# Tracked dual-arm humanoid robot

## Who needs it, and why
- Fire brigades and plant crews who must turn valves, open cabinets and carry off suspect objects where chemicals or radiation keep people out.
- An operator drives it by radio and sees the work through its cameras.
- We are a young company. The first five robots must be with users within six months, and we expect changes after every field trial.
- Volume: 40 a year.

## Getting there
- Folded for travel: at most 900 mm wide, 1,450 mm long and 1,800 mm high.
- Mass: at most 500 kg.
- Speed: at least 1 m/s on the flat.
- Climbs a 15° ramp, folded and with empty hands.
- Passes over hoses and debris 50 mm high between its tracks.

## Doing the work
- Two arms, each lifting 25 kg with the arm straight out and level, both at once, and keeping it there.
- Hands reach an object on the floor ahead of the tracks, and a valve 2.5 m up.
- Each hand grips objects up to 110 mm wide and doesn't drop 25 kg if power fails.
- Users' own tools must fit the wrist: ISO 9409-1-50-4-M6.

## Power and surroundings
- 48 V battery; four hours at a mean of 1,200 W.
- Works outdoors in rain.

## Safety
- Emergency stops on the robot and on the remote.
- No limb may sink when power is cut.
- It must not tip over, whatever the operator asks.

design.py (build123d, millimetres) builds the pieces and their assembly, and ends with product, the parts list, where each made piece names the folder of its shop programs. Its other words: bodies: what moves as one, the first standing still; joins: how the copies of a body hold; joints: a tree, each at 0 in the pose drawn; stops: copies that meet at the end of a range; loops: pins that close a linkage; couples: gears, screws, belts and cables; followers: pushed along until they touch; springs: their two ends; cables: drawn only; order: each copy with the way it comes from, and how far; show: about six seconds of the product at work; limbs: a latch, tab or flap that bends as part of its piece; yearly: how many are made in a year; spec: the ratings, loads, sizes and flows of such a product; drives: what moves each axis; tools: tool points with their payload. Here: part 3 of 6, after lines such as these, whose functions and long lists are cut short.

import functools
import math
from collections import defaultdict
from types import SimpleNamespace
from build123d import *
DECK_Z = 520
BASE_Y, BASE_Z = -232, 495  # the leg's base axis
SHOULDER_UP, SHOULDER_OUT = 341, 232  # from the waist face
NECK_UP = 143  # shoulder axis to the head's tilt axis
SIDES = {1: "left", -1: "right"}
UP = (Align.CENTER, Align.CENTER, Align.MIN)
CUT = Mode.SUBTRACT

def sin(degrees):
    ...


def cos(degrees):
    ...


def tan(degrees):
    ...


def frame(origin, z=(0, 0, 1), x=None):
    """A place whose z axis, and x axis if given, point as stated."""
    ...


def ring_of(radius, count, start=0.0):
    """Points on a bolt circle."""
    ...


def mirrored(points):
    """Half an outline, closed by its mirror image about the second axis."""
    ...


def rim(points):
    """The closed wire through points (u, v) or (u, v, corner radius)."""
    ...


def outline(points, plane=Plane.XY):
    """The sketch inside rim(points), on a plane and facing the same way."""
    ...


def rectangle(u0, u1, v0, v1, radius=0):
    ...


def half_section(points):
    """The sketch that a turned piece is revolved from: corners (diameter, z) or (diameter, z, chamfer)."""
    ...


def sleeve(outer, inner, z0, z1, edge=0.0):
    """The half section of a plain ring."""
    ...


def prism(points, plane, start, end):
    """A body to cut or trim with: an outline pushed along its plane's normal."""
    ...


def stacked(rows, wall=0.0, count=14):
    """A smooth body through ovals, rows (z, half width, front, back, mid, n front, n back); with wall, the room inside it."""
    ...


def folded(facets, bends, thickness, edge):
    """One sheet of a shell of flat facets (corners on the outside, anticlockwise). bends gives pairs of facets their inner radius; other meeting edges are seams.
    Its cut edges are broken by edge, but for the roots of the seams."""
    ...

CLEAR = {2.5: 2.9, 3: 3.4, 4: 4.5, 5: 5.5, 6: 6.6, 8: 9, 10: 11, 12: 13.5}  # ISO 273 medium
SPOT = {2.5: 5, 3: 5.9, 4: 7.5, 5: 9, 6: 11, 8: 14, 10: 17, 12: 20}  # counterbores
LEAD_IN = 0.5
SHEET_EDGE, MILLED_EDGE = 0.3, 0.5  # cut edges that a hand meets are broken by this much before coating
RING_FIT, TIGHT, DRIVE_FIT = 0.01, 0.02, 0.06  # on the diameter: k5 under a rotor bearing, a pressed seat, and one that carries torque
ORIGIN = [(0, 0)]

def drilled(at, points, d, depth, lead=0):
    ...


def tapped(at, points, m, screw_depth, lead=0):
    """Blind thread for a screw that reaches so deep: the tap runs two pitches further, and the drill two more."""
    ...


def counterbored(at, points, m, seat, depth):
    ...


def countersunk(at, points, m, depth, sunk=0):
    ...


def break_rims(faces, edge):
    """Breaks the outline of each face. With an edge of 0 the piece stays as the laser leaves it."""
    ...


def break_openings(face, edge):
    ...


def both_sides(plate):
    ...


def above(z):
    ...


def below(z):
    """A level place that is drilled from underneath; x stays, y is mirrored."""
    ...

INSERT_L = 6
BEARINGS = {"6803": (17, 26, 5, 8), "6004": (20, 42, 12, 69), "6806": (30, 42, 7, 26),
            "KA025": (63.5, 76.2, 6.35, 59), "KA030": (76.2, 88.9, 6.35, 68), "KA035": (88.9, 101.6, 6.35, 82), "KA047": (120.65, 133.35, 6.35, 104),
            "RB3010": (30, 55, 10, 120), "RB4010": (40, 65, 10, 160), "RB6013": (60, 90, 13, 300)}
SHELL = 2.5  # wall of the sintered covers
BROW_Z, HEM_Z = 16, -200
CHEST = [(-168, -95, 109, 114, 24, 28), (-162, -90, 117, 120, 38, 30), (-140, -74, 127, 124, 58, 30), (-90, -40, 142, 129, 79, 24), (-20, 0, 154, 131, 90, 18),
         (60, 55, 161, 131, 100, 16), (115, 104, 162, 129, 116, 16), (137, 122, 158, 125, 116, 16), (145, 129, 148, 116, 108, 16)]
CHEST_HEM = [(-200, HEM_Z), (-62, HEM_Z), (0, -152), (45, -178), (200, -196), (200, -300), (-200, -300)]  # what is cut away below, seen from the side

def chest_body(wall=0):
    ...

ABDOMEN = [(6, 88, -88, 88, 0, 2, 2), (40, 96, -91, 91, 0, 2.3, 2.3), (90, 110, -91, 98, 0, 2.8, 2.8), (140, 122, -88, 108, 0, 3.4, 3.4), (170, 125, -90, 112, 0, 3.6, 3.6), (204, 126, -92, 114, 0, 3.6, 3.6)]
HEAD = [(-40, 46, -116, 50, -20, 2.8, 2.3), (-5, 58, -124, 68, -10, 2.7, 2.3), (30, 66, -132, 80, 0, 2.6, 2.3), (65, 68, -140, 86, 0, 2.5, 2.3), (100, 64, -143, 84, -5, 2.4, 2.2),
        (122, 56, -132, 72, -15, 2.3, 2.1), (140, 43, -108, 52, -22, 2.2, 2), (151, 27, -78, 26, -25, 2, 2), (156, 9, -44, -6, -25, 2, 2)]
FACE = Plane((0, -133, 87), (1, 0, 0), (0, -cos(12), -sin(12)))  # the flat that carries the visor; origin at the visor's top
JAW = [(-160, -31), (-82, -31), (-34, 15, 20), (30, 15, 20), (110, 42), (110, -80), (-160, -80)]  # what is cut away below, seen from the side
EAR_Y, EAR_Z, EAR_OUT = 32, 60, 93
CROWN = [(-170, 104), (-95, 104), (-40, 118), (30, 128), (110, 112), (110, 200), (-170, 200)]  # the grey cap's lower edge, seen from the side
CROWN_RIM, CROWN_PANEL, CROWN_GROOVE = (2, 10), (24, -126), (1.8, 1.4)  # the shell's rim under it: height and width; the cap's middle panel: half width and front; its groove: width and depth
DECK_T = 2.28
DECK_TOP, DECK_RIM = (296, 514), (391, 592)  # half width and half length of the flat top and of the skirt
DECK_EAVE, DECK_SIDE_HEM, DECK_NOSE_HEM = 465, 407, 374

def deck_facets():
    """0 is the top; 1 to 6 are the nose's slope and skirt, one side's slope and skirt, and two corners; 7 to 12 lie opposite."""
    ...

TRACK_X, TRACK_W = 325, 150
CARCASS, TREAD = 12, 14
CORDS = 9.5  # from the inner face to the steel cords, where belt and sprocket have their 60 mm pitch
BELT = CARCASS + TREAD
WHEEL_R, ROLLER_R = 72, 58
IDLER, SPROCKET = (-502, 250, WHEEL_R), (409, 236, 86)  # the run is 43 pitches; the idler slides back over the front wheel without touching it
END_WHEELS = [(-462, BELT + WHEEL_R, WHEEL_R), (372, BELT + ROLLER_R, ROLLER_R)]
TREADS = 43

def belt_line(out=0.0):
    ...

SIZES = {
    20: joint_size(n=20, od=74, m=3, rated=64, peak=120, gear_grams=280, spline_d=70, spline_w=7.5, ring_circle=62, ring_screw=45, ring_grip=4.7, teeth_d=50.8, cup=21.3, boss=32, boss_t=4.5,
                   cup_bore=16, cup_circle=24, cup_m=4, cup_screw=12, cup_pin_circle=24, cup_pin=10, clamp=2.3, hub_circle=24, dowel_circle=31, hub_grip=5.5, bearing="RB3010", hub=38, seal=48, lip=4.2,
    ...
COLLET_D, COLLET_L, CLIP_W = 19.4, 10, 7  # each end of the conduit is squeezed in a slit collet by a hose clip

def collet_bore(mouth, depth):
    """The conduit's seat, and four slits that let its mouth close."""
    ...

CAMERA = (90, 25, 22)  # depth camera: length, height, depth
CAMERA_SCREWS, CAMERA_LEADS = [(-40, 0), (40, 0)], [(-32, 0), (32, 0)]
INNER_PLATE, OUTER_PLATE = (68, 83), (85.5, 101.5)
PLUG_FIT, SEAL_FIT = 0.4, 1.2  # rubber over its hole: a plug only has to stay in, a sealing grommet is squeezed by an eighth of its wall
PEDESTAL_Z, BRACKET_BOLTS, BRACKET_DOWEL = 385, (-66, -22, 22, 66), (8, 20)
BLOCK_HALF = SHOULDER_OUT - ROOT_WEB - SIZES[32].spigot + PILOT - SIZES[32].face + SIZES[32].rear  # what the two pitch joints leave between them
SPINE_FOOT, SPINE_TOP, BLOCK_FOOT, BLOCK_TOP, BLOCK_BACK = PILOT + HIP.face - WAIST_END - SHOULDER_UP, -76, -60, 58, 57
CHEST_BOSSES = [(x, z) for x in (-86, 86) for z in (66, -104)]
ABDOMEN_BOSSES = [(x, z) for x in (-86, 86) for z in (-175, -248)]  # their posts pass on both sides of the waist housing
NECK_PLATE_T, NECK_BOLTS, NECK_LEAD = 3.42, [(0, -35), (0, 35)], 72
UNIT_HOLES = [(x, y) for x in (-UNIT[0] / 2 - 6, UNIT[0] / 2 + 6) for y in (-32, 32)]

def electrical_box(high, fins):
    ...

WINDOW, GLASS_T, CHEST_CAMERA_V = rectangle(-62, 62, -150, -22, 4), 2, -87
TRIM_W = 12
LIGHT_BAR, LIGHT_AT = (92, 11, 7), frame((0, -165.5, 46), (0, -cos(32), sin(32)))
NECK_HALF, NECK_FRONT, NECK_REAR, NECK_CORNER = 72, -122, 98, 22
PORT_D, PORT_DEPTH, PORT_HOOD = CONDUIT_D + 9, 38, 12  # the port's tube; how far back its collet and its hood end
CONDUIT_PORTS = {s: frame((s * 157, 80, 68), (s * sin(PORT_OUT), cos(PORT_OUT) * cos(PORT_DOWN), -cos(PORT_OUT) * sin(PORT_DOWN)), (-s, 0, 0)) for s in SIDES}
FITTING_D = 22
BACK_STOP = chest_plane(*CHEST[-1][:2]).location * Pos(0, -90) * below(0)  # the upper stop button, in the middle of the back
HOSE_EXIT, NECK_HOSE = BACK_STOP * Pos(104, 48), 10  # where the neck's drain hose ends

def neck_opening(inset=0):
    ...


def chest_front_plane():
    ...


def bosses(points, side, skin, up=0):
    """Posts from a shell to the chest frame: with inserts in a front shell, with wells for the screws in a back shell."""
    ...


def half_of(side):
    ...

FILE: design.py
@functools.cache
def chest_shell():
    with BuildPart(mode=Mode.PRIVATE) as shell:
        add(chest_body())
        add(chest_body(SHELL), mode=CUT)
        extrude(outline(CHEST_HEM, Plane.YZ), 200, both=True, mode=CUT)
        extrude(outline(neck_opening(), Plane.XY.offset(60)), 100, mode=CUT)
        drilled(frame((200, 0, 0), (1, 0, 0)), ORIGIN, SIZES[32].od + 4, 400)
    return shell.part


def make_chest_front():
    face, (length, high, deep) = chest_front_plane(), CAMERA
    with BuildPart() as shell:
        add(chest_shell() & half_of(-1))
        bosses(CHEST_BOSSES, -1, chest_body(SHELL / 2))
        extrude(outline(rectangle(-66, 66, -154, -18, 6), face.offset(-1)), -4)
        extrude(outline(rectangle(-length / 2 - 4, length / 2 + 4, CHEST_CAMERA_V - high / 2 - 3, CHEST_CAMERA_V + high / 2 + 3, 8), face.offset(-1)), -deep - 2)
        extrude(outline(WINDOW, face), -GLASS_T, mode=CUT)
        extrude(outline(rectangle(-length / 2 - 0.3, length / 2 + 0.3, CHEST_CAMERA_V - high / 2 - 0.3, CHEST_CAMERA_V + high / 2 + 0.3, high / 2), face), 1 - deep, mode=CUT)
        drilled(face.location * Pos(0, CHEST_CAMERA_V, 1 - deep), CAMERA_SCREWS, CLEAR[3], 5)
        drilled(face.location * Pos(0, CHEST_CAMERA_V, 1 - deep), ORIGIN, 10, 5)
        bar, wide, thick = LIGHT_BAR
        extrude(outline(rectangle(-bar / 2 - 3, bar / 2 + 3, -wide / 2 - 2, wide / 2 + 2, 4), Plane(LIGHT_AT).offset(-2.2)), -thick)
        extrude(outline(rectangle(-bar / 2 - 0.2, bar / 2 + 0.2, -wide / 2 - 0.2, wide / 2 + 0.2, 3), Plane(LIGHT_AT).offset(1 - thick)), 20, mode=CUT)
        drilled(LIGHT_AT, ORIGIN, 5, thick + 4)
    return shell.part


def make_chest_back():
    with BuildPart() as shell:
        add(chest_shell() & half_of(1))
        bosses(CHEST_BOSSES, 1, chest_body(SHELL / 2))
        for port in CONDUIT_PORTS.values():
            mouth, hood = port * below(-PORT_DEPTH), PORT_HOOD - PORT_DEPTH
            add(port * Solid.revolve(sleeve(PORT_D - 2, 0, COLLET_L + 2 - PORT_DEPTH, PORT_DEPTH), 360, Axis.Z) & chest_body(SHELL / 2))
            add(mouth * Solid.revolve(half_section([(0, hood), (PORT_D, hood, 1), (PORT_D, -COLLET_L, 1), (COLLET_D, -COLLET_L), (COLLET_D, 0, LEAD_IN), (0, 0)]), 360, Axis.Z))
            collet_bore(mouth, 2 * PORT_DEPTH)
        drilled(BACK_STOP, ORIGIN, FITTING_D + 0.3, 2 * SHELL, 1)
        drilled(HOSE_EXIT, ORIGIN, NECK_HOSE + 0.2, 2 * SHELL, 1)
    return shell.part


def make_chest_window():
    length, high, _ = CAMERA
    with BuildPart() as glass:
        extrude(outline([(x - math.copysign(0.3, x), y + (0.3 if y < CHEST_CAMERA_V else -0.3), r) for x, y, r in WINDOW]), GLASS_T)
        with BuildSketch():
            with Locations((0, CHEST_CAMERA_V)):
                SlotOverall(length + 0.8, high + 0.8)
        extrude(amount=GLASS_T, mode=CUT)
    return glass.part


def make_chest_trim():
    _, _, top_half, hem_half, top, radius = CHEST[0]
    rise = chest_front_plane().y_dir.Z
    high, low = (top - BROW_Z) / rise - 1, (HEM_Z - BROW_Z) / rise + 1
    with BuildPart() as trim:
        extrude(outline([(hem_half - 1.5, low), (top_half - 1, high, radius), (1 - top_half, high, radius), (1.5 - hem_half, low), (TRIM_W + 1.5 - hem_half, low), (TRIM_W + 1 - top_half, high - TRIM_W, radius - TRIM_W),
                         (top_half - 1 - TRIM_W, high - TRIM_W, radius - TRIM_W), (hem_half - 1.5 - TRIM_W, low)]), GLASS_T)
    return trim.part


def make_chest_light():
    bar, wide, thick = LIGHT_BAR
    with BuildPart() as light:
        extrude(outline(rectangle(-bar / 2, bar / 2, -wide / 2, wide / 2, 3)), thick)
    return light.part


RIB_DEPTH = 3.5
# One side's raised pads, seen from the front: three between the grooves, and the flank.
ABDOMEN_PADS = [[(4, 97, 5), (58, 97, 8), (82, 114, 5), (92, 160), (4, 160)], [(4, 55, 5), (50, 55, 8), (70, 70, 5), (78, 102, 3), (60, 88, 8), (4, 88, 5)], [(4, 14, 5), (42, 14, 8), (60, 28, 5), (67, 58, 3), (52, 46, 8), (4, 46, 5)],
                [(64, 0), (140, 0), (140, 220), (112, 220), (90, 114), (76, 64)]]


def abdomen_half(side):
    skin, low, high = stacked(ABDOMEN), ABDOMEN[0][0], ABDOMEN[-1][0]
    room = [(low - 2, *ABDOMEN[0][1:]), *ABDOMEN[1:-1], (high + 2, *ABDOMEN[-1][1:])]
    with BuildPart() as shell:
        add(skin & half_of(side))
        if side < 0:
            grooves = prism(rectangle(-130, 130, low - 1, 155), Plane.XZ, 20, 120) - stacked(room, RIB_DEPTH, 13)
            add(grooves.cut(*[prism([(s * x, *rest) for x, *rest in pad], Plane.XZ, 0, 130) for pad in ABDOMEN_PADS for s in SIDES]), mode=CUT)
        add(stacked(room, SHELL + RIB_DEPTH * (side < 0), 12), mode=CUT)
        bosses(ABDOMEN_BOSSES, side, stacked(room, SHELL / 2 + RIB_DEPTH * (side < 0), 11), SHOULDER_UP)
    return shell.part


def make_abdomen_front():
    return abdomen_half(-1)


def make_abdomen_back():
    return abdomen_half(1)


# ---------------------------------------------------------------- neck and head
SERVO_D, SERVO_L, SERVO_HUB = 54, 48, 32
SERVO_FEET, SERVO_HOLES = ring_of(21, 4, 45), ring_of(11, 4, 45)
YOKE_T, YOKE_D = 5.5, 84
PAN_Z = BLOCK_TOP + NECK_PLATE_T + SERVO_L
HEAD_DECK, HEAD_BRACKET_T = (60, 68), 3.42
HEAD_SCREWS, CAP_POSTS = [(x, y) for x in (-22, 2) for y in (-16, 16)], [(0, -62), (0, 48)]
VISOR = mirrored([(23.5, -114, 4), (28, 0, 4)])
EYE_V = -15
LINER_T, LINER_GAP, LINER_FLOOR = 2, 2.5, BLOCK_TOP + NECK_PLATE_T  # the gap to the chest's rim is shut by a strip of foam
POCKET_HALF, POCKET_REAR, POCKET_FLOOR, POCKET_DRAIN = 49, -44, 28, (30, -79)  # the chin dips into it, and rain runs off through it
STANDPIPE, STANDPIPE_TOP, NECK_LEADS, NECK_LEAD_D = 14, 70, [(-3, 0), (3, 0)], 3.5


def make_neck_plate():
    notch = POCKET_HALF + 3
    with BuildPart() as plate:
        extrude(outline(mirrored([(notch, POCKET_REAR + 0.5, 3), (notch, -125, 3), (76, -125, 3), (76, 104, 8)])), NECK_PLATE_T)
        drilled(above(NECK_PLATE_T), NECK_BOLTS, CLEAR[4], NECK_PLATE_T)
        countersunk(below(0), SERVO_FEET, 4, NECK_PLATE_T)
        drilled(above(NECK_PLATE_T), [(0, NECK_LEAD)], STANDPIPE, NECK_PLATE_T)  # for the head's cables
    return plate.part


def liner_body(wall=0):
    """A tray on the neck plate, with a pocket that steps over the shoulder block; with wall, the room inside it."""
    front, rear, low, lean, block = NECK_FRONT + LINER_GAP + wall, POCKET_REAR - wall, POCKET_FLOOR + wall, 0.4 * wall, 0.5 + wall
    pocket = prism([(front, 70), (front, 52 + lean), (lean - 92, low), (-66 - lean, low), (rear, 50 + lean), (rear, 70)], Plane.YZ, wall - POCKET_HALF, POCKET_HALF - wall)
    step = prism(rectangle(-BLOCK_BACK - block, 0, 0, BLOCK_TOP + block), Plane.YZ, -BLOCK_HALF - block, BLOCK_HALF + block)
    return prism(neck_opening(LINER_GAP + wall), Plane.XY, LINER_FLOOR + wall, 130 + wall) + (pocket - step)


def make_neck_liner():
    """Lines the chest's neck opening and keeps the rain off the electrics under it. It is bedded in silicone on the neck plate and round the pan servo."""
    with BuildPart() as liner:
        add(liner_body() & chest_body())
        add(liner_body(LINER_T), mode=CUT)
        for at, bore in ((Pos(0, 0), SERVO_D + 0.6), (Pos(0, NECK_LEAD), STANDPIPE)):
            add(at * Solid.revolve(sleeve(bore + 2 * LINER_T, 0, LINER_FLOOR, STANDPIPE_TOP), 360, Axis.Z))
            drilled(at * above(STANDPIPE_TOP), ORIGIN, bore, STANDPIPE_TOP - LINER_FLOOR)
        drilled(above(LINER_FLOOR + LINER_T), NECK_BOLTS, SPOT[4], LINER_T)
        add(Pos(*POCKET_DRAIN) * Solid.revolve(half_section([(0, POCKET_FLOOR), (NECK_HOSE - 2, POCKET_FLOOR), (NECK_HOSE - 2, POCKET_FLOOR - 14, LEAD_IN), (0, POCKET_FLOOR - 14)]), 360, Axis.Z))
        drilled(above(POCKET_FLOOR + LINER_T), [POCKET_DRAIN], 5, 14 + LINER_T)
        extrude(outline(rectangle(-46, 46, 100, 105, 2), Plane.XZ.offset(LINER_GAP + LINER_T - NECK_REAR)), -0.8, mode=CUT)
    return liner.part


def make_neck_seal():
    """A strip 3.5 thick round the liner's rim, which the chest's shells squeeze to the gap."""
    with BuildPart() as strip:
        add(prism(neck_opening(LINER_GAP - 3.5), Plane.XY, LINER_FLOOR, 130) & chest_body(0.3))
        add(chest_body(6), mode=CUT)
        extrude(outline(neck_opening(LINER_GAP), Plane.XY.offset(LINER_FLOOR)), 70, mode=CUT)
    return strip.part

def make_neck_grommet():
    with BuildPart() as plug:
        add(rubber_plug(STANDPIPE, 0, SEAL_FIT))
        drilled(above(2), NECK_LEADS, NECK_LEAD_D, 7)
    return plug.part


def make_servo_case():
    with BuildPart() as case:
        revolve(half_section([(0, 0), (SERVO_D, 0, 1), (SERVO_D, SERVO_L - 1.5, 1), (SERVO_HUB + 0.1, SERVO_L - 1.5), (SERVO_HUB + 0.1, SERVO_L - 11), (0, SERVO_L - 11)]), Axis.Z)
        drilled(below(0), SERVO_FEET, 4, 8)
    return case.part


def make_servo_output():
    with BuildPart() as output:
        revolve(sleeve(SERVO_HUB, 0, SERVO_L - 10.9, SERVO_L), Axis.Z)
        drilled(above(SERVO_L), SERVO_HOLES, 3, 7)
    return output.part


def make_neck_yoke():
    """z = 0 on the pan output; the tilt servo stands on the upright's inner face."""
    axis, inner = NECK_UP - PAN_Z, -SERVO_L / 2
    with BuildPart() as yoke:
        revolve(sleeve(YOKE_D, 0, 0, YOKE_T), Axis.Z)
        extrude(outline([(-SERVO_D / 2, YOKE_T), (SERVO_D / 2, YOKE_T), (SERVO_D / 2, axis + SERVO_D / 2 - 3, 16), (-SERVO_D / 2, axis + SERVO_D / 2 - 3, 16)], Plane.YZ.offset(inner)), -7)
        counterbored(above(YOKE_T), SERVO_HOLES, 3, 3.2, YOKE_T)
        drilled(frame((inner - 7, 0, axis), (-1, 0, 0)), SERVO_FEET, CLEAR[4], 7)
    return yoke.part


def make_head_bracket():
    """About the tilt axis."""
    x, top, t = SERVO_L / 2, HEAD_DECK[0], HEAD_BRACKET_T
    with BuildPart() as bracket:
        extrude(outline([(x, -15), (x + t, -15), (x + t, top, 2.25 * t), (-30, top), (-30, top - t), (x, top - t, 1.25 * t)], Plane.XZ), 24, both=True)
        drilled(frame((x + t, 0, 0), (1, 0, 0)), SERVO_HOLES, CLEAR[3], t)
        drilled(above(top), HEAD_SCREWS, CLEAR[4], t)
    return bracket.part


@functools.cache
def head_body(wall=0):
    rows = [(HEAD[0][0] - wall, *HEAD[0][1:]), *HEAD[1:]]
    skin = stacked(rows, count=18) if not wall else stacked([(z - wall * (z > 110), half - wall * (z < 150), front + wall, back - wall, *rest) for z, half, front, back, *rest in rows[:-1]], count=15)
    return skin - prism(rectangle(-99, 99, -200, 99), FACE, -wall - GLASS_T * bool(wall), 50)


def ear_place(s):
    return frame((0, EAR_Y, EAR_Z), (s, 0, 0))


def make_head_shell():
    low, top = HEAD_DECK
    proud, wide = CROWN_RIM
    band = prism([*[(y, z + 1) for y, z in CROWN[:-2]], *[(y, z - wide) for y, z in CROWN[-3::-1]]], Plane.YZ, -120, 120) - prism(rectangle(-99, 99, -200, 99), FACE, proud / 2, 50)
    with BuildPart() as shell:
        add(head_body())
        add(stacked([(z, half + proud, front - proud, back + proud, *rest) for z, half, front, back, *rest in HEAD], count=16) & band)
        for s in SIDES:
            add(ear_place(s) * Solid.revolve(half_section([(0, 40), (88, 40), (88, 52), (66, 78), (60, EAR_OUT - 5), (0, EAR_OUT - 5)]), 360, Axis.Z))
        add(head_body(SHELL), mode=CUT)
        for s in SIDES:
            add(ear_place(s) * Solid.revolve(half_section([(0, 43), (82, 43), (82, 51), (56, EAR_OUT - 11), (0, EAR_OUT - 11)]), 360, Axis.Z), mode=CUT)
        for plan, up in ((rectangle(-80, 80, -75, 60), low + SHELL), (rectangle(-30, 10, -75, 60), top), (rectangle(-80, 80, -36, -30), top)):  # floor, spine, rib
            add(prism(plan, Plane.XY, low, up) & head_body(SHELL / 2))
        extrude(outline(JAW, Plane.YZ), 120, both=True, mode=CUT)
        extrude(outline(CROWN, Plane.YZ), 120, both=True, mode=CUT)
        for s in SIDES:
            drilled(ear_place(s) * above(EAR_OUT - 5), ORIGIN, 48.4, 15)
        extrude(outline(VISOR, FACE), -GLASS_T, mode=CUT)
        drilled(FACE.location, [(0, EYE_V)], 14.2, 8)
        drilled(above(top), HEAD_SCREWS, 5, top - low)
        drilled(above(top), CAP_POSTS, CLEAR[4], top - low)
    return shell.part


def make_head_cap():
    (half, front), (wide, deep) = CROWN_PANEL, CROWN_GROOVE
    outer, inner = (prism(rectangle(-half - k, half + k, front - k, 120 + k, 12 + k), Plane.XY, 100, 170) for k in (wide, 0))
    with BuildPart() as cap:
        add(head_body() & prism([(y, z + 0.5) for y, z in CROWN], Plane.YZ, -120, 120))
        add(outer - inner - head_body().moved(above(-deep)), mode=CUT)
        add(head_body(SHELL), mode=CUT)
        for p in CAP_POSTS:
            add(Solid.make_cylinder(6, 100, Plane((*p, HEAD_DECK[1]))) & head_body(SHELL / 2))
        drilled(below(HEAD_DECK[1]), [(x, -y) for x, y in CAP_POSTS], 5, INSERT_L + 4)
    return cap.part


def make_ear_cap():
    with BuildPart() as cap:
        revolve(half_section([(43, -5), (48, -5, 0.5), (48, 0), (59.5, 0), (57, 5, 1.5), (0, 5), (0, 2), (43, 2)]), Axis.Z)
    return cap.part


def make_visor():
    with BuildPart() as glass:
        extrude(outline([(x - math.copysign(0.3, x), y + (0.3 if y else -0.3), r) for x, y, r in VISOR]), GLASS_T)
        drilled(above(GLASS_T), [(0, EYE_V)], 10, GLASS_T)
    return glass.part


def make_head_camera():
    """Its barrel looks along +z, through the wall behind the visor."""
    with BuildPart() as camera:
        extrude(outline(rectangle(-12, 12, -12, 12, 3)), -14)
        revolve(half_section([(0, 0), (14, 0), (14, SHELL - 0.1), (9.6, SHELL - 0.1), (9.6, SHELL + 1.5), (0, SHELL + 1.5)]), Axis.Z)
    return camera.part


# ---------------------------------------------------------------- hull, about the floor's centre
HULL_T, HULL_HALF, HULL_FLOOR, HULL_END = 4.76, 228, 143, 505
HULL_TOP = DECK_Z - DECK_T - HULL_T
FLOOR_Z = HULL_FLOOR + HULL_T
PEDESTAL_T, PEDESTAL_HALF = 19.05, 100
BATTERY, BATTERY_Z = (200, 660, 195), FLOOR_Z + 12  # it lies at the rear, between the gearmotors, against the load in the hands
BATTERY_FLANGE, BATTERY_RAILS, RAIL_GROOVE = (254, 226, 6), (-70, 70), 4
BATTERY_MIDDLE, BATTERY_FRONT = BATTERY_Z + BATTERY[2] / 2, HULL_END + HULL_T - BATTERY[1]
BATTERY_SCREWS = [(x, BATTERY_MIDDLE + z) for x in (-119, 119) for z in (-85, 0, 85)]
BATTERY_GASKET, BATTERY_GROOVE = (4, 3), (6.4, 2.4)  # width and height
HATCH_HALF, HATCH_TOP, HATCH_Y, HATCH_T = 222, 331, 550, 2.28
HATCH_SCREWS = [(x, 18 - HULL_END) for x in (-200, 200)]
LID, SLOT, WELL_T = (237, 463), rectangle(-106, 106, -338, 290, 8), 1.52
LID_SEAM, WELL_ENDS, WELL_HALF, GASKET_GAP, GASKET_T = 324, (-345, 297), 110, 1.6, 2  # behind the seam, the service lid lies over fuses and contactors
LID_SCREWS = [(x, y) for x in (-210, 210) for y in (-451, -150, 150, LID_SEAM - 16)] + [(0, -451)]
SERVICE_SCREWS = [(x, y) for x in (-210, 210) for y in (LID_SEAM + 16, 451)] + [(0, 451)]
WELL_FLOOR = PEDESTAL_Z + GASKET_GAP
WELL_WINDOW = rectangle(-86, 86, BASE_Y - 84, BASE_Y + 84, 3)  # the base cheeks stand in it, on the pedestal
CLAMP_T, CLAMP_GAP, WELL_SPACER = 3.42, 16, 7  # the trough's water runs through the clamp's gap to the drain
WELL_SCREWS = [(x, BASE_Y + y) for x in (-96, 96) for y in (-92, -46, 0, 46, 92)] + [(x, BASE_Y + y) for x in (-58, -20, 20, 58) for y in (-92, 92)]
DRAIN_AT, OUTLET_AT = (40, BASE_Y), (-360, 305)
TRUNK_WAY, ACCESS_D = (-45, BASE_Y + 25), 20
DECK_SCREWS = [(x, y) for x in (-258, 258) for y in (-400, 0, 400)]
FLOOR_UNITS = {"Motion controller": [(0, -390, 0)], "Converter": [(-158, -85, 90)], "Radio router": [(158, -85, 90)], "Track drive": [(-158, 70, 90), (158, 70, 90)]}
WALL_UNITS, WALL_UNIT_AT = {"Power unit": -1, "Safety controller": 1}, (385, 400)  # on the hull's sides, under the service lid
UNIT_HEIGHTS = {"Power unit": 75, "Converter": 40, "Motion controller": 55, "Track drive": 50, "Safety controller": 45, "Radio router": 32}
POSTS, MOUNTS, BOSS_PILOT = [(-330, 215), (-130, 170), (110, 170), (250, 225)], [(y, z) for y in (-390, 50, 295) for z in (180, 270)], 20
LEAD_WAYS, LEAD_WAY_D = [(x, 425) for x in (-130, 0, 130)], 26  # for the cables to the deck's ends
GEARBOX, GEARBOX_PILOT, GEARBOX_HOLES = 120, 80, ring_of(65, 4, 45)
BRACKET_HOLES = [(s * sum(INNER_PLATE) / 2, y) for s in SIDES for y in BRACKET_BOLTS]
BRACKET_DOWELS = [(s * sum(INNER_PLATE) / 2, 0) for s in SIDES]


def side_place(s, x, y=0, z=0):
    """A place that looks outward from side s; its x is the robot's y."""
    return frame((s * x, y, z), (s, 0, 0), (0, 1, 0))


def wall_unit(s):
    return side_place(s, HULL_HALF - HULL_T, *WALL_UNIT_AT) * below(0)


def u_section(half, low, high, t, radius):
    return mirrored([(half - t, low + t, radius), (half - t, high), (half, high), (half, low, radius + t)])


def make_hull_tub():
    with BuildPart() as tub:
        extrude(outline(u_section(HULL_HALF, HULL_FLOOR, HULL_TOP, HULL_T, HULL_T), Plane.XZ), HULL_END, both=True)
        for s in SIDES:
            drilled(side_place(s, HULL_HALF), [(y, s * z) for y, z in MOUNTS], BOSS_PILOT + 0.4, HULL_T)
            drilled(side_place(s, HULL_HALF, *SPROCKET[:2]), ORIGIN, GEARBOX_PILOT + 0.5, HULL_T)
            drilled(side_place(s, HULL_HALF, *SPROCKET[:2]), GEARBOX_HOLES, CLEAR[10], HULL_T)
            drilled(wall_unit(s), UNIT_HOLES, 4, HULL_T)
        slot = rectangle(BASE_Y - PEDESTAL_HALF - 0.3, BASE_Y + PEDESTAL_HALF + 0.3, PEDESTAL_Z - PEDESTAL_T, PEDESTAL_Z + 0.6)
        extrude(outline(slot, Plane.YZ), HULL_HALF, both=True, mode=CUT)  # the pedestal lies on these slots' lower edges while it is welded
        drilled([Location((x, y, FLOOR_Z), (0, 0, turn)) for places in FLOOR_UNITS.values() for x, y, turn in places], UNIT_HOLES, 4, HULL_T)
        drilled(above(FLOOR_Z), [(x, s * y) for x, y in HATCH_SCREWS for s in SIDES], 5, HULL_T)
        drilled(Pos(0, BASE_Y, FLOOR_Z), BRACKET_HOLES, ACCESS_D, HULL_T)  # the leg's screws and their driver go straight up through these
        drilled(side_place(1, HULL_HALF, *OUTLET_AT), ORIGIN, FITTING_D + 0.3, HULL_T)
    return tub.part


def round_battery(grow):
    """An outline that far outside the battery's case, seen from behind."""
    wide, _, high = BATTERY
    return rectangle(-wide / 2 - grow, wide / 2 + grow, BATTERY_Z - grow, BATTERY_Z + high + grow, 6 + grow)


def bulkhead():
    """Flat, seen from outside."""
    extrude(outline(mirrored([(HULL_HALF, HULL_FLOOR, 2 * HULL_T), (HULL_HALF, HULL_TOP)])), HULL_T)
    drilled(above(HULL_T), LEAD_WAYS, LEAD_WAY_D, HULL_T)


def make_front_bulkhead(edge=SHEET_EDGE):
    with BuildPart() as wall:
        bulkhead()
        break_rims(both_sides(wall)[1:], edge)
        drilled(above(HULL_T), [HULL_CAMERA_AT], LEAD_WAY_D, HULL_T)
    return wall.part


def make_rear_bulkhead(edge=SHEET_EDGE):
    with BuildPart() as wall:
        bulkhead()
        break_rims(both_sides(wall)[1:], edge)
        extrude(outline(round_battery(3)), HULL_T, mode=CUT)
        drilled(above(HULL_T), BATTERY_SCREWS, 6, HULL_T)
    return wall.part


def make_battery_rail():
    """Flat, seen from the side; it stands on the hull's floor, in a groove of the battery's case."""
    top = BATTERY_Z + RAIL_GROOVE
    with BuildPart() as rail:
        extrude(outline([(BATTERY_FRONT, FLOOR_Z), (HULL_END, FLOOR_Z), (HULL_END, top - 3), (HULL_END - 12, top), (BATTERY_FRONT, top)]), HULL_T)
    return rail.part


def make_pedestal():
    """About the floor's centre, z = 0 on its underside. Its ends stand out through the hull's sides."""
    top = above(PEDESTAL_T)
    with BuildPart() as plate:
        extrude(outline(rectangle(-HULL_HALF - 4, HULL_HALF + 4, BASE_Y - PEDESTAL_HALF, BASE_Y + PEDESTAL_HALF)), PEDESTAL_T)
        drilled(top * Pos(0, BASE_Y), BRACKET_HOLES, CLEAR[10], PEDESTAL_T)
        drilled(top * Pos(0, BASE_Y), BRACKET_DOWELS, BRACKET_DOWEL[0] - TIGHT, PEDESTAL_T)
        drilled(top, [TRUNK_WAY], LEAD_WAY_D, PEDESTAL_T)
        drilled(top, [DRAIN_AT], 12, PEDESTAL_T)
        tapped(top, WELL_SCREWS, 4, 16 - CLAMP_T - WELL_T - GASKET_GAP)
    return plate.part


def rubber_plug(hole, bore, fit=PLUG_FIT):
    with BuildPart() as plug:
        revolve(half_section([(bore, 2), (hole + 6, 2, 1), (hole + 6, 0), (hole + fit, 0), (hole + fit, -4.5, max(fit, LEAD_IN)), (bore, -4.5)]), Axis.Z)
    return plug.part


def make_blanking_plug():
    return rubber_plug(ACCESS_D, 0)


def make_grommet():
    return rubber_plug(LEAD_WAY_D, 20)  # it is filled with sealing compound round its cables, which isn't drawn


def make_deck_frame():
    with BuildPart() as ring:
        extrude(outline(rectangle(-275, 275, -HULL_END - HULL_T, HULL_END + HULL_T, 10)), HULL_T)
        for start, end in ((-440, LID_SEAM - 12), (LID_SEAM + 12, 440)):
            extrude(outline(rectangle(-195, 195, start, end, 20)), HULL_T, mode=CUT)
        drilled(above(HULL_T), LID_SCREWS + SERVICE_SCREWS + DECK_SCREWS, 4, HULL_T)
    return ring.part


def battery_seam(wide, start, end):
    """A frame of that width round the battery's case, between its window and its screws."""
    outer, inner = (prism(round_battery(8 + s * wide / 2), Plane.XY, start, end) for s in SIDES)
    return outer - inner


def make_battery():
    """Slides out behind the rear hatch; z = 0 on the bulkhead, which its flange shuts."""  # the plug at its inner end, which mates as it slides home, isn't drawn
    (wide, high, thick), (groove, deep) = BATTERY_FLANGE, BATTERY_GROOVE
    with BuildPart() as pack:
        extrude(outline(round_battery(0)), -BATTERY[1])
        for x in BATTERY_RAILS:
            extrude(outline(rectangle(x - HULL_T / 2 - 0.5, x + HULL_T / 2 + 0.5, BATTERY_Z, BATTERY_Z + RAIL_GROOVE)), -BATTERY[1], mode=CUT)
        extrude(outline(rectangle(-wide / 2, wide / 2, BATTERY_MIDDLE - high / 2, BATTERY_MIDDLE + high / 2, 6)), thick)
        add(battery_seam(groove, 0, deep), mode=CUT)
        drilled(above(thick), BATTERY_SCREWS, CLEAR[6], thick)
    return pack.part


def make_battery_gasket():
    wide, high = BATTERY_GASKET
    with BuildPart() as gasket:
        add(battery_seam(wide, 0, high))
    return gasket.part


def make_power_unit():
    return electrical_box(UNIT_HEIGHTS["Power unit"], 1)


def make_converter():
    return electrical_box(UNIT_HEIGHTS["Converter"], 9)


def make_motion_controller():
    return electrical_box(UNIT_HEIGHTS["Motion controller"], 7)


def make_track_drive():
    return electrical_box(UNIT_HEIGHTS["Track drive"], 9)


def make_safety_controller():
    return electrical_box(UNIT_HEIGHTS["Safety controller"], 1)


def make_radio_router():
    return electrical_box(UNIT_HEIGHTS["Radio router"], 3)


HULL_CAMERA, HULL_CAMERA_AT = (115, 26, 22), (31, 270)


def hatch(camera, edge):
    """A tray over the hull's front or rear end; its lower flange is screwed under the floor."""
    t, y, low = HATCH_T, -HATCH_Y, HULL_FLOOR - HATCH_T
    wall, foot = -HULL_END - HULL_T, HATCH_SCREWS[0][1] + 12
    with BuildPart() as tray:
        extrude(outline([(foot, low), (foot, low + t), (y + t, low + t, t), (y + t, HATCH_TOP - t, t), (wall, HATCH_TOP - t), (wall, HATCH_TOP), (y, HATCH_TOP, 2 * t), (y, low, 2 * t)], Plane.YZ), HATCH_HALF, both=True)
        drilled(above(HULL_FLOOR), HATCH_SCREWS, CLEAR[5], t)
        if camera:
            with BuildSketch(Plane.XZ.offset(HATCH_Y)):
                with Locations(HULL_CAMERA_AT):
                    SlotOverall(HULL_CAMERA[0] + 1, HULL_CAMERA[1] + 1)
            extrude(amount=-t, mode=CUT)
        else:
            half, thick = BATTERY_FLANGE[0] / 2 + 0.5, BATTERY_FLANGE[2] + 0.5
            extrude(outline(rectangle(-half, half, wall - thick, wall), Plane.XY.offset(HATCH_TOP)), -t, mode=CUT)
        if edge:
            skin = [*both_sides(tray), tray.faces().sort_by(Axis.Y)[0], *tray.faces().filter_by(GeomType.CYLINDER).sort_by(SortBy.AREA)[-2:]]
            rims = [e for face in skin for e in face.outer_wire().edges()]
            chamfer([e for e in rims if sum(e.is_same(other) for other in rims) == 1], edge)
    return tray.part


def make_hatch_cheek():
    """Flat, seen from the side; one is welded into each end of a hatch."""
    t, y, wall = HATCH_T, -HATCH_Y, -HULL_END - HULL_T
    with BuildPart() as cheek:
        extrude(outline([(wall, HULL_FLOOR), (wall, HATCH_TOP - t), (y + t, HATCH_TOP - t, t), (y + t, HULL_FLOOR, t)]), t)
    return cheek.part


def make_front_hatch(edge=SHEET_EDGE):
    return hatch(True, edge)


def make_rear_hatch(edge=SHEET_EDGE):
    return hatch(False, edge)


def make_hull_camera():
    length, high, deep = HULL_CAMERA
    with BuildPart() as camera:
        with BuildSketch():
            SlotOverall(length, high)
        extrude(amount=deep)
        chamfer(camera.edges().group_by(Axis.Z)[-1], 1.5)
        drilled(above(deep), [(-44, 0), (-12, 0), (26, 0), (44, 0)], 10, 1.5)
        drilled(below(0), CAMERA_SCREWS, 3, 7)
    return camera.part


CAMERA_PROUD = 5


def make_camera_holder():
    """z = 0 under the camera's back; its rim is bonded behind the hatch."""
    length, high, deep = HULL_CAMERA
    top = deep - CAMERA_PROUD - HATCH_T
    with BuildPart() as holder:
        extrude(outline(rectangle(-length / 2 - 3, length / 2 + 3, -high / 2 - 3, high / 2 + 3, 12), Plane.XY.offset(-4)), top + 4)
        extrude(outline(rectangle(-length / 2 - 14, length / 2 + 14, -high / 2 - 14, high / 2 + 14, 12), Plane.XY.offset(top)), -2.5)
        extrude(outline(rectangle(-length / 2 - 0.3, length / 2 + 0.3, -high / 2 - 0.3, high / 2 + 0.3, high / 2)), top, mode=CUT)
        drilled(above(0), CAMERA_SCREWS, CLEAR[3], 4)
        drilled(above(0), ORIGIN, 10, 4)
    return holder.part


# ---------------------------------------------------------------- deck
LAMP, LAMP_SCREWS = (82, 46), [(x, y) for x in (-56, 56) for y in (-24, 24)]
RANGER, RANGER_SCREWS = (76, 26), [(-56, 0), (56, 0)]
SONAR, STRIP = (21, 34), (220, 11)
NOSE_Z = 429
DECK_SLOPE = math.degrees(math.atan2(DECK_Z - DECK_EAVE, DECK_RIM[0] - DECK_TOP[0]))
LAMP_AT = frame((0, -DECK_RIM[1], NOSE_Z), (0, -1, 0))
RANGERS_AT = [LAMP_AT * Pos(s * 156, 0) for s in SIDES]
END_SONARS_AT = {end: [frame((s * 274, end * DECK_RIM[1], 410), (0, end, 0)) for s in SIDES] for end in (-1, 1)}
SIDE_SONARS_AT = [frame((s * DECK_RIM[0], y, 425), (s, 0, 0), (0, 0, 1)) for s in SIDES for y in (-447, 447)]
STRIPS_AT = [frame((s * (DECK_RIM[0] - 42), 0, DECK_EAVE + 42 * tan(DECK_SLOPE)), (s * sin(DECK_SLOPE), 0, cos(DECK_SLOPE)), (0, 1, 0)) for s in SIDES]
REAR_FITTINGS = {name: frame((x, DECK_RIM[1], 420), (0, 1, 0)) for name, x in (("Stop button", 0), ("Release switch", 65), ("Isolator", -130), ("Charging socket", 130))}
TAIL_SLOPE = math.degrees(math.atan2(DECK_Z - DECK_EAVE, DECK_RIM[1] - DECK_TOP[1]))
REAR_FITTINGS["Antenna"] = frame((190, DECK_RIM[1] - 34, DECK_EAVE + 34 * tan(TAIL_SLOPE)), (0, sin(TAIL_SLOPE), cos(TAIL_SLOPE)))
DECK_BEND, TOP_BEND = 3, 8  # inner radii; the larger one is that of the two shallow bends along the top


def centred(size, radius, grow=0.0):
    return rectangle(-size[0] / 2 - grow, size[0] / 2 + grow, -size[1] / 2 - grow, size[1] / 2 + grow, radius + grow)


def windows(size, places):
    add([prism(centred(size, 4, 0.4), Plane(at), -DECK_T, 0) for at in places], mode=CUT)


def make_deck_shell(edge=SHEET_EDGE):
    """Top and both sides."""  # nose and tail are welded on, so that the brake reaches each bend
    with BuildPart() as shell:
        add(folded(deck_facets(), {(0, 3): TOP_BEND, (3, 4): DECK_BEND, (0, 9): TOP_BEND, (9, 10): DECK_BEND}, DECK_T, edge))
        extrude(outline(rectangle(-LID[0] - 0.8, LID[0] + 0.8, -LID[1] - 0.8, LID[1] + 0.8, 5), Plane.XY.offset(DECK_Z)), -DECK_T, mode=CUT)
        break_openings(both_sides(shell)[1], edge)
        windows(SONAR, SIDE_SONARS_AT)
        windows(STRIP, STRIPS_AT)
        drilled(above(DECK_Z), DECK_SCREWS, CLEAR[4], DECK_T)
    return shell.part


def make_deck_nose(edge=SHEET_EDGE):
    with BuildPart() as nose:
        add(folded(deck_facets(), dict.fromkeys([(2, 1), (2, 5), (2, 6)], DECK_BEND), DECK_T, edge))
        for size, places in ((LAMP, [LAMP_AT]), (RANGER, RANGERS_AT), (SONAR, END_SONARS_AT[-1])):
            windows(size, places)
        drilled(LAMP_AT, LAMP_SCREWS, CLEAR[3], DECK_T)
        drilled(RANGERS_AT, RANGER_SCREWS, CLEAR[3], DECK_T)
    return nose.part


def make_deck_tail(edge=SHEET_EDGE):
    with BuildPart() as tail:
        add(folded(deck_facets(), dict.fromkeys([(8, 7), (8, 11), (8, 12)], DECK_BEND), DECK_T, edge))
        windows(SONAR, END_SONARS_AT[1])
        drilled(list(REAR_FITTINGS.values()), ORIGIN, FITTING_D + 0.3, DECK_T)
    return tail.part


def make_deck_lid(edge=SHEET_EDGE):
    with BuildPart() as lid:
        extrude(outline(rectangle(-LID[0], LID[0], -LID[1], LID_SEAM - 0.4, 4.2)), DECK_T)
        extrude(outline(SLOT), DECK_T, mode=CUT)
        if edge:
            chamfer(lid.edges().group_by(Axis.Z)[-1], edge)
        drilled(above(DECK_T), LID_SCREWS, CLEAR[4], DECK_T)
    return lid.part


def make_service_lid(edge=SHEET_EDGE):  # it comes off whatever the leg's pose
    with BuildPart() as lid:
        extrude(outline(rectangle(-LID[0], LID[0], LID_SEAM + 0.4, LID[1], 4.2)), DECK_T)
        break_rims(both_sides(lid), edge)
        drilled(above(DECK_T), SERVICE_SCREWS, CLEAR[4], DECK_T)
    return lid.part


def make_leg_well():
    """A trough under the whole of the lid's slot. Its floor is clamped on the pedestal, and the lid gives by the millimetre that folds and welds stray."""
    t, half, top, (front, rear) = WELL_T, WELL_HALF, DECK_Z - DECK_T, WELL_ENDS
    with BuildPart() as well:
        section = mirrored([(half - t, WELL_FLOOR + t, t), (half - t, top, 2 * t), (half + 22, top), (half + 22, top - t), (half, top - t, t), (half, WELL_FLOOR, 2 * t)])
        extrude(outline(section, Plane.XZ.offset(-front)), front - rear)
        extrude(outline(WELL_WINDOW, Plane.XY.offset(WELL_FLOOR)), t, mode=CUT)
        drilled(above(WELL_FLOOR + t), WELL_SCREWS, 6, t)
    return well.part


def make_well_end():
    """Flat, seen from the front; it is welded into the trough and to the lid all round."""
    half = WELL_HALF - WELL_T
    with BuildPart() as wall:
        extrude(outline(mirrored([(half, WELL_FLOOR + WELL_T, WELL_T), (half, DECK_Z - DECK_T)])), WELL_T)
    return wall.part


def round_window(thick, half):
    """A frame on the pedestal, round the well's window."""
    extrude(outline(rectangle(-half, half, BASE_Y - PEDESTAL_HALF, BASE_Y + PEDESTAL_HALF, 6)), thick)
    extrude(outline(WELL_WINDOW), thick, mode=CUT)


def make_well_gasket():
    """The spacers in its holes stop the screws when it is squeezed by a fifth."""
    with BuildPart() as gasket:
        round_window(GASKET_T, WELL_HALF - 4)
        drilled(above(GASKET_T), WELL_SCREWS, WELL_SPACER + 0.6, GASKET_T)
    return gasket.part


def make_well_spacer():
    with BuildPart() as spacer:
        revolve(sleeve(WELL_SPACER, 4.3, 0, GASKET_GAP), Axis.Z)
    return spacer.part


def make_well_clamp():
    with BuildPart() as clamp:
        round_window(CLAMP_T, WELL_HALF - 5)
        extrude(outline(rectangle(-CLAMP_GAP / 2, CLAMP_GAP / 2, BASE_Y, BASE_Y + PEDESTAL_HALF)), CLAMP_T, mode=CUT)
        countersunk(above(CLAMP_T), WELL_SCREWS, 4, CLAMP_T)
    return clamp.part


HOSE_TAIL, DRAIN_TAIL, DRAIN_THREAD = 32, 24, 10


def make_hose_tail():
    """Screwed into the pedestal from below, so that nothing stands above the well's lowest face."""
    with BuildPart() as tail:
        revolve(half_section([(0, -DRAIN_TAIL), (12, -DRAIN_TAIL, 1), (12, DRAIN_THREAD, 1), (0, DRAIN_THREAD)]), Axis.Z)
        extrude(outline(ring_of(17 / 2 / cos(30), 6)), -6)
        drilled(above(DRAIN_THREAD), ORIGIN, 7, DRAIN_TAIL + DRAIN_THREAD)
    return tail.part


def make_drain_fitting():
    with BuildPart() as fitting:
        revolve(half_section([(9, -HOSE_TAIL), (12, -HOSE_TAIL), (12, -14), (FITTING_D, -14), (FITTING_D, 0), (30, 0), (28, 1.5), (14, 1.5), (9, -2)]), Axis.Z)
    return fitting.part


def panel_unit(size, flange, deep, screws=()):
    """A lamp or sensor whose face shows through the deck and whose flange lies behind it; z = 0 is the deck's outside."""
    extrude(outline(centred(size, 4), Plane.XY.offset(1)), -deep)
    extrude(outline(centred(flange, 4), Plane.XY.offset(-DECK_T)), -6)
    if screws:
        drilled(above(-DECK_T), screws, 3, 6)


def make_head_lamp():
    with BuildPart() as lamp:
        panel_unit(LAMP, (124, 56), 45, LAMP_SCREWS)
        extrude(outline(centred(LAMP, 4, -3), Plane.XY.offset(1)), -4, mode=CUT)
    return lamp.part


def make_lamp_lens():
    with BuildPart() as lens:
        extrude(outline(centred((68, 36), 2), Plane.XY.offset(-3)), 1)
        with GridLocations(17, 18, 4, 2):
            add(Solid.revolve(half_section([(0, -2), (16, -2), (13, 0.5), (7, 2), (0, 2.4)]), 360, Axis.Z))
    return lens.part


def make_range_sensor():
    with BuildPart() as sensor:
        panel_unit(RANGER, (124, 30), 35, RANGER_SCREWS)
        extrude(outline(centred(RANGER, 5, -3), Plane.XY.offset(1)), -1, mode=CUT)
    return sensor.part


def make_sonar():
    with BuildPart() as sensor:
        panel_unit(SONAR, (29, 42), 18)
        drilled(above(1), [(0, -8), (0, 8)], 12, 1)
    return sensor.part


def make_light_strip():
    with BuildPart() as strip:
        panel_unit(STRIP, (232, 23), 9)
    return strip.part


def panel_fitting(head):
    with BuildPart() as fitting:
        revolve(half_section([(0, -40), (FITTING_D - 2, -40), (FITTING_D - 2, -14), (FITTING_D, -14), (FITTING_D, 0), *head]), Axis.Z)
    return fitting.part


def make_stop_button():
    """A mushroom in a guard collar."""
    return panel_fitting([(56, 0), (56, 26, 1), (50, 26), (50, 4), (30, 4), (30, 10), (22, 10), (22, 16), (40, 16), (40, 28, 5), (0, 28)])


def make_release_switch():
    return panel_fitting([(30, 0), (30, 8, 1), (20, 8), (20, 14, 1), (0, 14)])


def make_antenna():
    return panel_fitting([(44, 0), (44, 8), (34, 14), (0, 14)])


def make_isolator():
    return panel_fitting([(48, 0), (48, 6, 1), (30, 6), (26, 24, 2), (0, 24)])


def make_charging_socket():
    return panel_fitting([(34, 0), (34, 14, 1), (0, 14)])


def make_panel_nut():
    with BuildPart() as nut:
        extrude(outline(ring_of(27 / 2 / cos(30), 6)), 5)
        drilled(above(5), ORIGIN, FITTING_D, 5)
    return nut.part


def make_remote():
    with BuildPart() as remote:
        extrude(outline(mirrored([(55, -42, 20), (80, -62, 15), (102, -45, 20), (100, 52, 25)])), 42)
        fillet(remote.edges().group_by(Axis.Z)[-1], 9)
        chamfer(remote.edges().group_by(Axis.Z)[0], 6)
        with Locations((-58, 0, 42), (58, 0, 42)):
            Cylinder(16, 3, align=UP)
            Cylinder(3.5, 22, align=UP)
        with Locations(*[(x, 34, 42) for x in (-76, -56, -36, 36, 56, 76)]):
            Cylinder(2, 16, align=UP)
        with Locations((0, 14, 42)):
            Cylinder(14, 10, align=UP)  # its stop button
    return remote.part


# ---------------------------------------------------------------- tracks
TRACK_PLATE_T, PLATE_GAP = 6.35, 129.3
TRACK_INNER, TRACK_OUTER = TRACK_X - PLATE_GAP / 2, TRACK_X + PLATE_GAP / 2  # the faces between which the axles stand
HULL_GAP = TRACK_INNER - TRACK_PLATE_T - HULL_HALF
WHEEL_W, WHEEL_HUB, LUG_GROOVE, LUG_W, LUG_H = 100, 38, 30, 24, 16
AXLE_D, COLLAR_D, ARM_COLLAR, SLEEVE_PROUD = 20, 26, 36, 0.3  # the sleeve stands proud of its axle, so that the end screw clamps the inner rings
ROLLERS = [(y, BELT + ROLLER_R) for y in (-200, 10, 215)]
CARRIER = (-86, IDLER[1] + WHEEL_R - ROLLER_R)
ARM_X, ARM_T, ARM_PIVOT, ARM_LIFT = 235, 12.7, (-95, 41), 10  # the swing arms' inner face, their pivot from the wheel, their travel in degrees
AXLE_SHORT = 1  # an arm axle ends this far inside its swing arm, so that the washer clamps the thinnest plate too
# 59 N/mm, shot-peened: each sprung roller carries a tenth of the robot as it stands, and three times that at the top of its travel.
SPRING_AT, SPRING_L, SPRING_FREE, SPRING_D, SPRING_WIRE, SPRING_COILS = (-10, 24), 100, 108, 24, 4.8, 13
SPRING_TAB = 5.2  # so narrow that its corners enter the spring on a thick plate too
SPROCKET_TEETH, SPROCKET_W, DRIVE_SHAFT, DRIVE_KEY = 10, 40, 35, (10, 8, 36)
KEYWAY = DRIVE_SHAFT / 2 + 3.3  # DIN 6885
TRACK_COVER = [(-532, 205, 15), (-535, 275, 25), (-470, 296, 20), (-268, 282, 15), (-178, 218, 25), (120, 206, 25), (209, 292, 20), (452, 298, 30), (484, 205, 30), (404, 52, 25), (315, 52, 15), (262, 124, 15),
               (170, 120, 15), (-50, 140, 25), (-146, 120, 20), (-295, 120, 20), (-345, 52, 15), (-505, 56, 25)]
TRACK_FRAME = [(-532, 205, 15), (-535, 275, 25), (-470, 296, 20), (452, 298, 30), (484, 205, 30), (404, 56, 25), (-505, 56, 25)]


def belt_places():
    """Along the belt's inner face, one place a tread: x across, y along, z outward."""
    line = belt_line(CORDS)
    points = [(line.position_at(k / TREADS), line.tangent_at(k / TREADS)) for k in range(TREADS)]
    return [frame((0, p.X, p.Y), (0, t.Y, -t.X), (1, 0, 0)) * above(-CORDS) for p, t in points]


def make_track_belt():
    """Rubber track 150 x 60 x 43: chevron treads and a centre rib outside, a row of drive lugs inside."""
    half, top = TRACK_W / 2, BELT
    treads = [Solid.make_loft([Plane.YZ.offset(s * x) * rim([(y - 19, CARCASS - 5), (y + 19, CARCASS - 5), (y + 12, z), (y - 12, z)]) for x, y, z in ((12, -11, top), (42, 3, top - 1), (half - 0.5, 11, top - 9))], ruled=True) for s in SIDES]
    lug = prism([(-13, 2), (-7, -LUG_H), (7, -LUG_H), (13, 2)], Plane.YZ, -LUG_W / 2, LUG_W / 2)
    with BuildPart() as belt:
        extrude(Plane.YZ * Face(belt_line(CARCASS), [belt_line()]), half, both=True)
        extrude(Plane.YZ * Face(belt_line(top), [belt_line(1)]), 8, both=True)
        add([at * solid for at in belt_places() for solid in (*treads, lug)])
        add(prism(rectangle(-half, half, -700, 700), Plane.XY, -20, 0), mode=CUT)
    return belt.part


def wheel(radius, window):
    seat, width = BEARINGS["6004"][1] - TIGHT, BEARINGS["6004"][2] + 0.2  # N7: the outer rings turn; the inner spacer, not the shoulders, sets them apart
    side = [(seat - 5, WHEEL_HUB / 2 - width), (seat, WHEEL_HUB / 2 - width), (seat, WHEEL_HUB / 2, LEAD_IN), (2 * radius - 16, WHEEL_HUB / 2), (2 * radius - 16, WHEEL_W / 2, 1), (2 * radius, WHEEL_W / 2, 2),
            (2 * radius, LUG_GROOVE / 2), (2 * (radius - LUG_H - 3), LUG_GROOVE / 2)]
    with BuildPart() as drum:
        revolve(half_section([*side, *[(d, -z, *c) for d, z, *c in reversed(side)]]), Axis.Z)
        drilled(above(WHEEL_HUB / 2), ring_of((radius + 2) / 2, 6), window, WHEEL_HUB)  # these leave six spokes
    return drum.part


def make_road_wheel():
    return wheel(WHEEL_R, 20)


def make_track_roller():
    return wheel(ROLLER_R, 11)


def axle(start, inner_end):
    """z = 0 in the track's middle; the bearings and their spacer stand between its collar and a sleeve."""
    end = PLATE_GAP / 2 - SLEEVE_PROUD
    with BuildPart() as bar:
        revolve(half_section([(0, start), *inner_end, (COLLAR_D, -WHEEL_HUB / 2), (AXLE_D, -WHEEL_HUB / 2), (AXLE_D, WHEEL_HUB / 2), (AXLE_D - 0.1, WHEEL_HUB / 2 + 1), (AXLE_D - 0.1, end, LEAD_IN), (0, end)]), Axis.Z)
        tapped([above(end), below(start)], ORIGIN, 10, 18)
    return bar.part


def make_axle():
    return axle(-PLATE_GAP / 2, [(COLLAR_D, -PLATE_GAP / 2, LEAD_IN)])


def make_arm_axle():
    """Its spigot passes through the swing arm, and a broad shoulder is drawn against it."""
    start, shoulder, step = ARM_X + AXLE_SHORT - TRACK_X, ARM_X + ARM_T - TRACK_X, 5 - PLATE_GAP / 2
    return axle(start, [(AXLE_D - TIGHT, start, LEAD_IN), (AXLE_D - TIGHT, shoulder), (ARM_COLLAR, shoulder, LEAD_IN), (ARM_COLLAR, step), (COLLAR_D, step + 10)])


def make_bearing_spacer():
    half = WHEEL_HUB / 2 - BEARINGS["6004"][2]
    with BuildPart() as tube:
        revolve(sleeve(COLLAR_D, AXLE_D + 0.5, -half, half, 0.3), Axis.Z)
    return tube.part


SLIDE_D, SLIDE_L, SLIDE_FLANGE = 16, TRACK_PLATE_T + 0.8, 3  # the shank is longer than the thickest plate with its coat

def make_slide_bush():
    """Screwed tight on the idler axle's inner end, it still slides in the track frame; the belt holds that end against its jack screw."""
    with BuildPart() as bush:
        revolve(half_section([(10.5, 0), (SLIDE_D, 0, 0.3), (SLIDE_D, SLIDE_L), (30, SLIDE_L), (30, SLIDE_L + SLIDE_FLANGE, LEAD_IN), (10.5, SLIDE_L + SLIDE_FLANGE)]), Axis.Z)
    return bush.part


def make_axle_sleeve():
    with BuildPart() as tube:
        revolve(sleeve(COLLAR_D, AXLE_D + 0.5, WHEEL_HUB / 2, PLATE_GAP / 2, 0.3), Axis.Z)
    return tube.part


def make_end_washer():
    with BuildPart() as washer:
        revolve(sleeve(30, 10.5, 0, 2.5), Axis.Z)
    return washer.part


def make_track_post():
    with BuildPart() as bar:
        revolve(sleeve(COLLAR_D, 0, -PLATE_GAP / 2, PLATE_GAP / 2, LEAD_IN), Axis.Z)
        tapped([above(PLATE_GAP / 2), below(-PLATE_GAP / 2)], ORIGIN, 10, 18)
    return bar.part


def make_jack_block():
    """Bolted inside a track plate behind the idler; its screw pushes the idler's axle forward."""
    with BuildPart() as block:
        extrude(outline(rectangle(-12, 12, -24, 24, 3)), 14)
        drilled(above(14), [(0, -15), (0, 15)], 6, 14)
        drilled(frame((12, 0, 7), (1, 0, 0)), ORIGIN, 8, 24)
    return block.part


def make_track_boss():
    """Welded to the hull's side; a track frame is bolted to six of them."""
    with BuildPart() as boss:
        revolve(half_section([(10, -HULL_T), (BOSS_PILOT, -HULL_T, LEAD_IN), (BOSS_PILOT, 0), (34, 0), (34, HULL_GAP, LEAD_IN), (10, HULL_GAP)]), Axis.Z)
    return boss.part


JACK_BLOCK, JACK_L, IDLER_TRAVEL = (IDLER[0] + 50, IDLER[1]), 60, (-8, 24)
JACK_SCREWS = [(JACK_BLOCK[0], JACK_BLOCK[1] + dz) for dz in (-15, 15)]
SEAT_Z = BELT + ROLLER_R + SPRING_AT[1] + SPRING_L
SEAT_SCREWS = [(dy, 11) for dy in (-8, 8)]


def track_plate(shape, slot):
    extrude(outline(shape), TRACK_PLATE_T)
    drilled(above(TRACK_PLATE_T), [*POSTS, *[w[:2] for w in END_WHEELS]], CLEAR[10], TRACK_PLATE_T)
    drilled(above(TRACK_PLATE_T), JACK_SCREWS, CLEAR[6], TRACK_PLATE_T)
    extrude(outline(rectangle(IDLER[0] + IDLER_TRAVEL[0] - slot / 2, IDLER[0] + IDLER_TRAVEL[1] + slot / 2, IDLER[1] - slot / 2, IDLER[1] + slot / 2, slot / 2 - 0.1)), TRACK_PLATE_T, mode=CUT)


def make_track_cover(edge=SHEET_EDGE):
    with BuildPart() as plate:
        track_plate(TRACK_COVER, CLEAR[10])
        break_rims(both_sides(plate), edge)
    return plate.part


def make_track_frame(edge=SHEET_EDGE):
    reach, rest = math.hypot(*ARM_PIVOT), math.degrees(math.atan2(-ARM_PIVOT[1], -ARM_PIVOT[0]))
    top = above(TRACK_PLATE_T)
    with BuildPart() as plate:
        track_plate(TRACK_FRAME, SLIDE_D + 0.4)
        break_rims(both_sides(plate), edge)
        drilled(top, [SPROCKET[:2]], DRIVE_SHAFT + 25, TRACK_PLATE_T)
        drilled(top, [CARRIER, *MOUNTS], CLEAR[10], TRACK_PLATE_T)
        drilled(top, [(y + ARM_PIVOT[0], z + ARM_PIVOT[1]) for y, z in ROLLERS], CLEAR[12], TRACK_PLATE_T)
        drilled(top, [(y + SPRING_AT[0] + dy, SEAT_Z + dz) for y, _ in ROLLERS for dy, dz in SEAT_SCREWS], CLEAR[6], TRACK_PLATE_T)
        with BuildSketch():  # the ends of these slots stop the swing arms
            for y, z in ROLLERS:
                with BuildLine(mode=Mode.PRIVATE) as path:
                    CenterArc((y + ARM_PIVOT[0], z + ARM_PIVOT[1]), reach, rest + 0.25, ARM_LIFT - 0.5)
                SlotArc(path.wire(), ARM_COLLAR + 1)
        extrude(amount=TRACK_PLATE_T, mode=CUT)
    return plate.part


PIVOT_D, BUSH_D, ARM_BOSS_D, ARM_BOSS_OUT = 22, 25, 32, 24  # the boss reaches in under the hull
ARM_BOSS_END = 14  # its other end stands proud of the thickest plate and seats the bush's flange, so that turned faces alone set the arm's end play
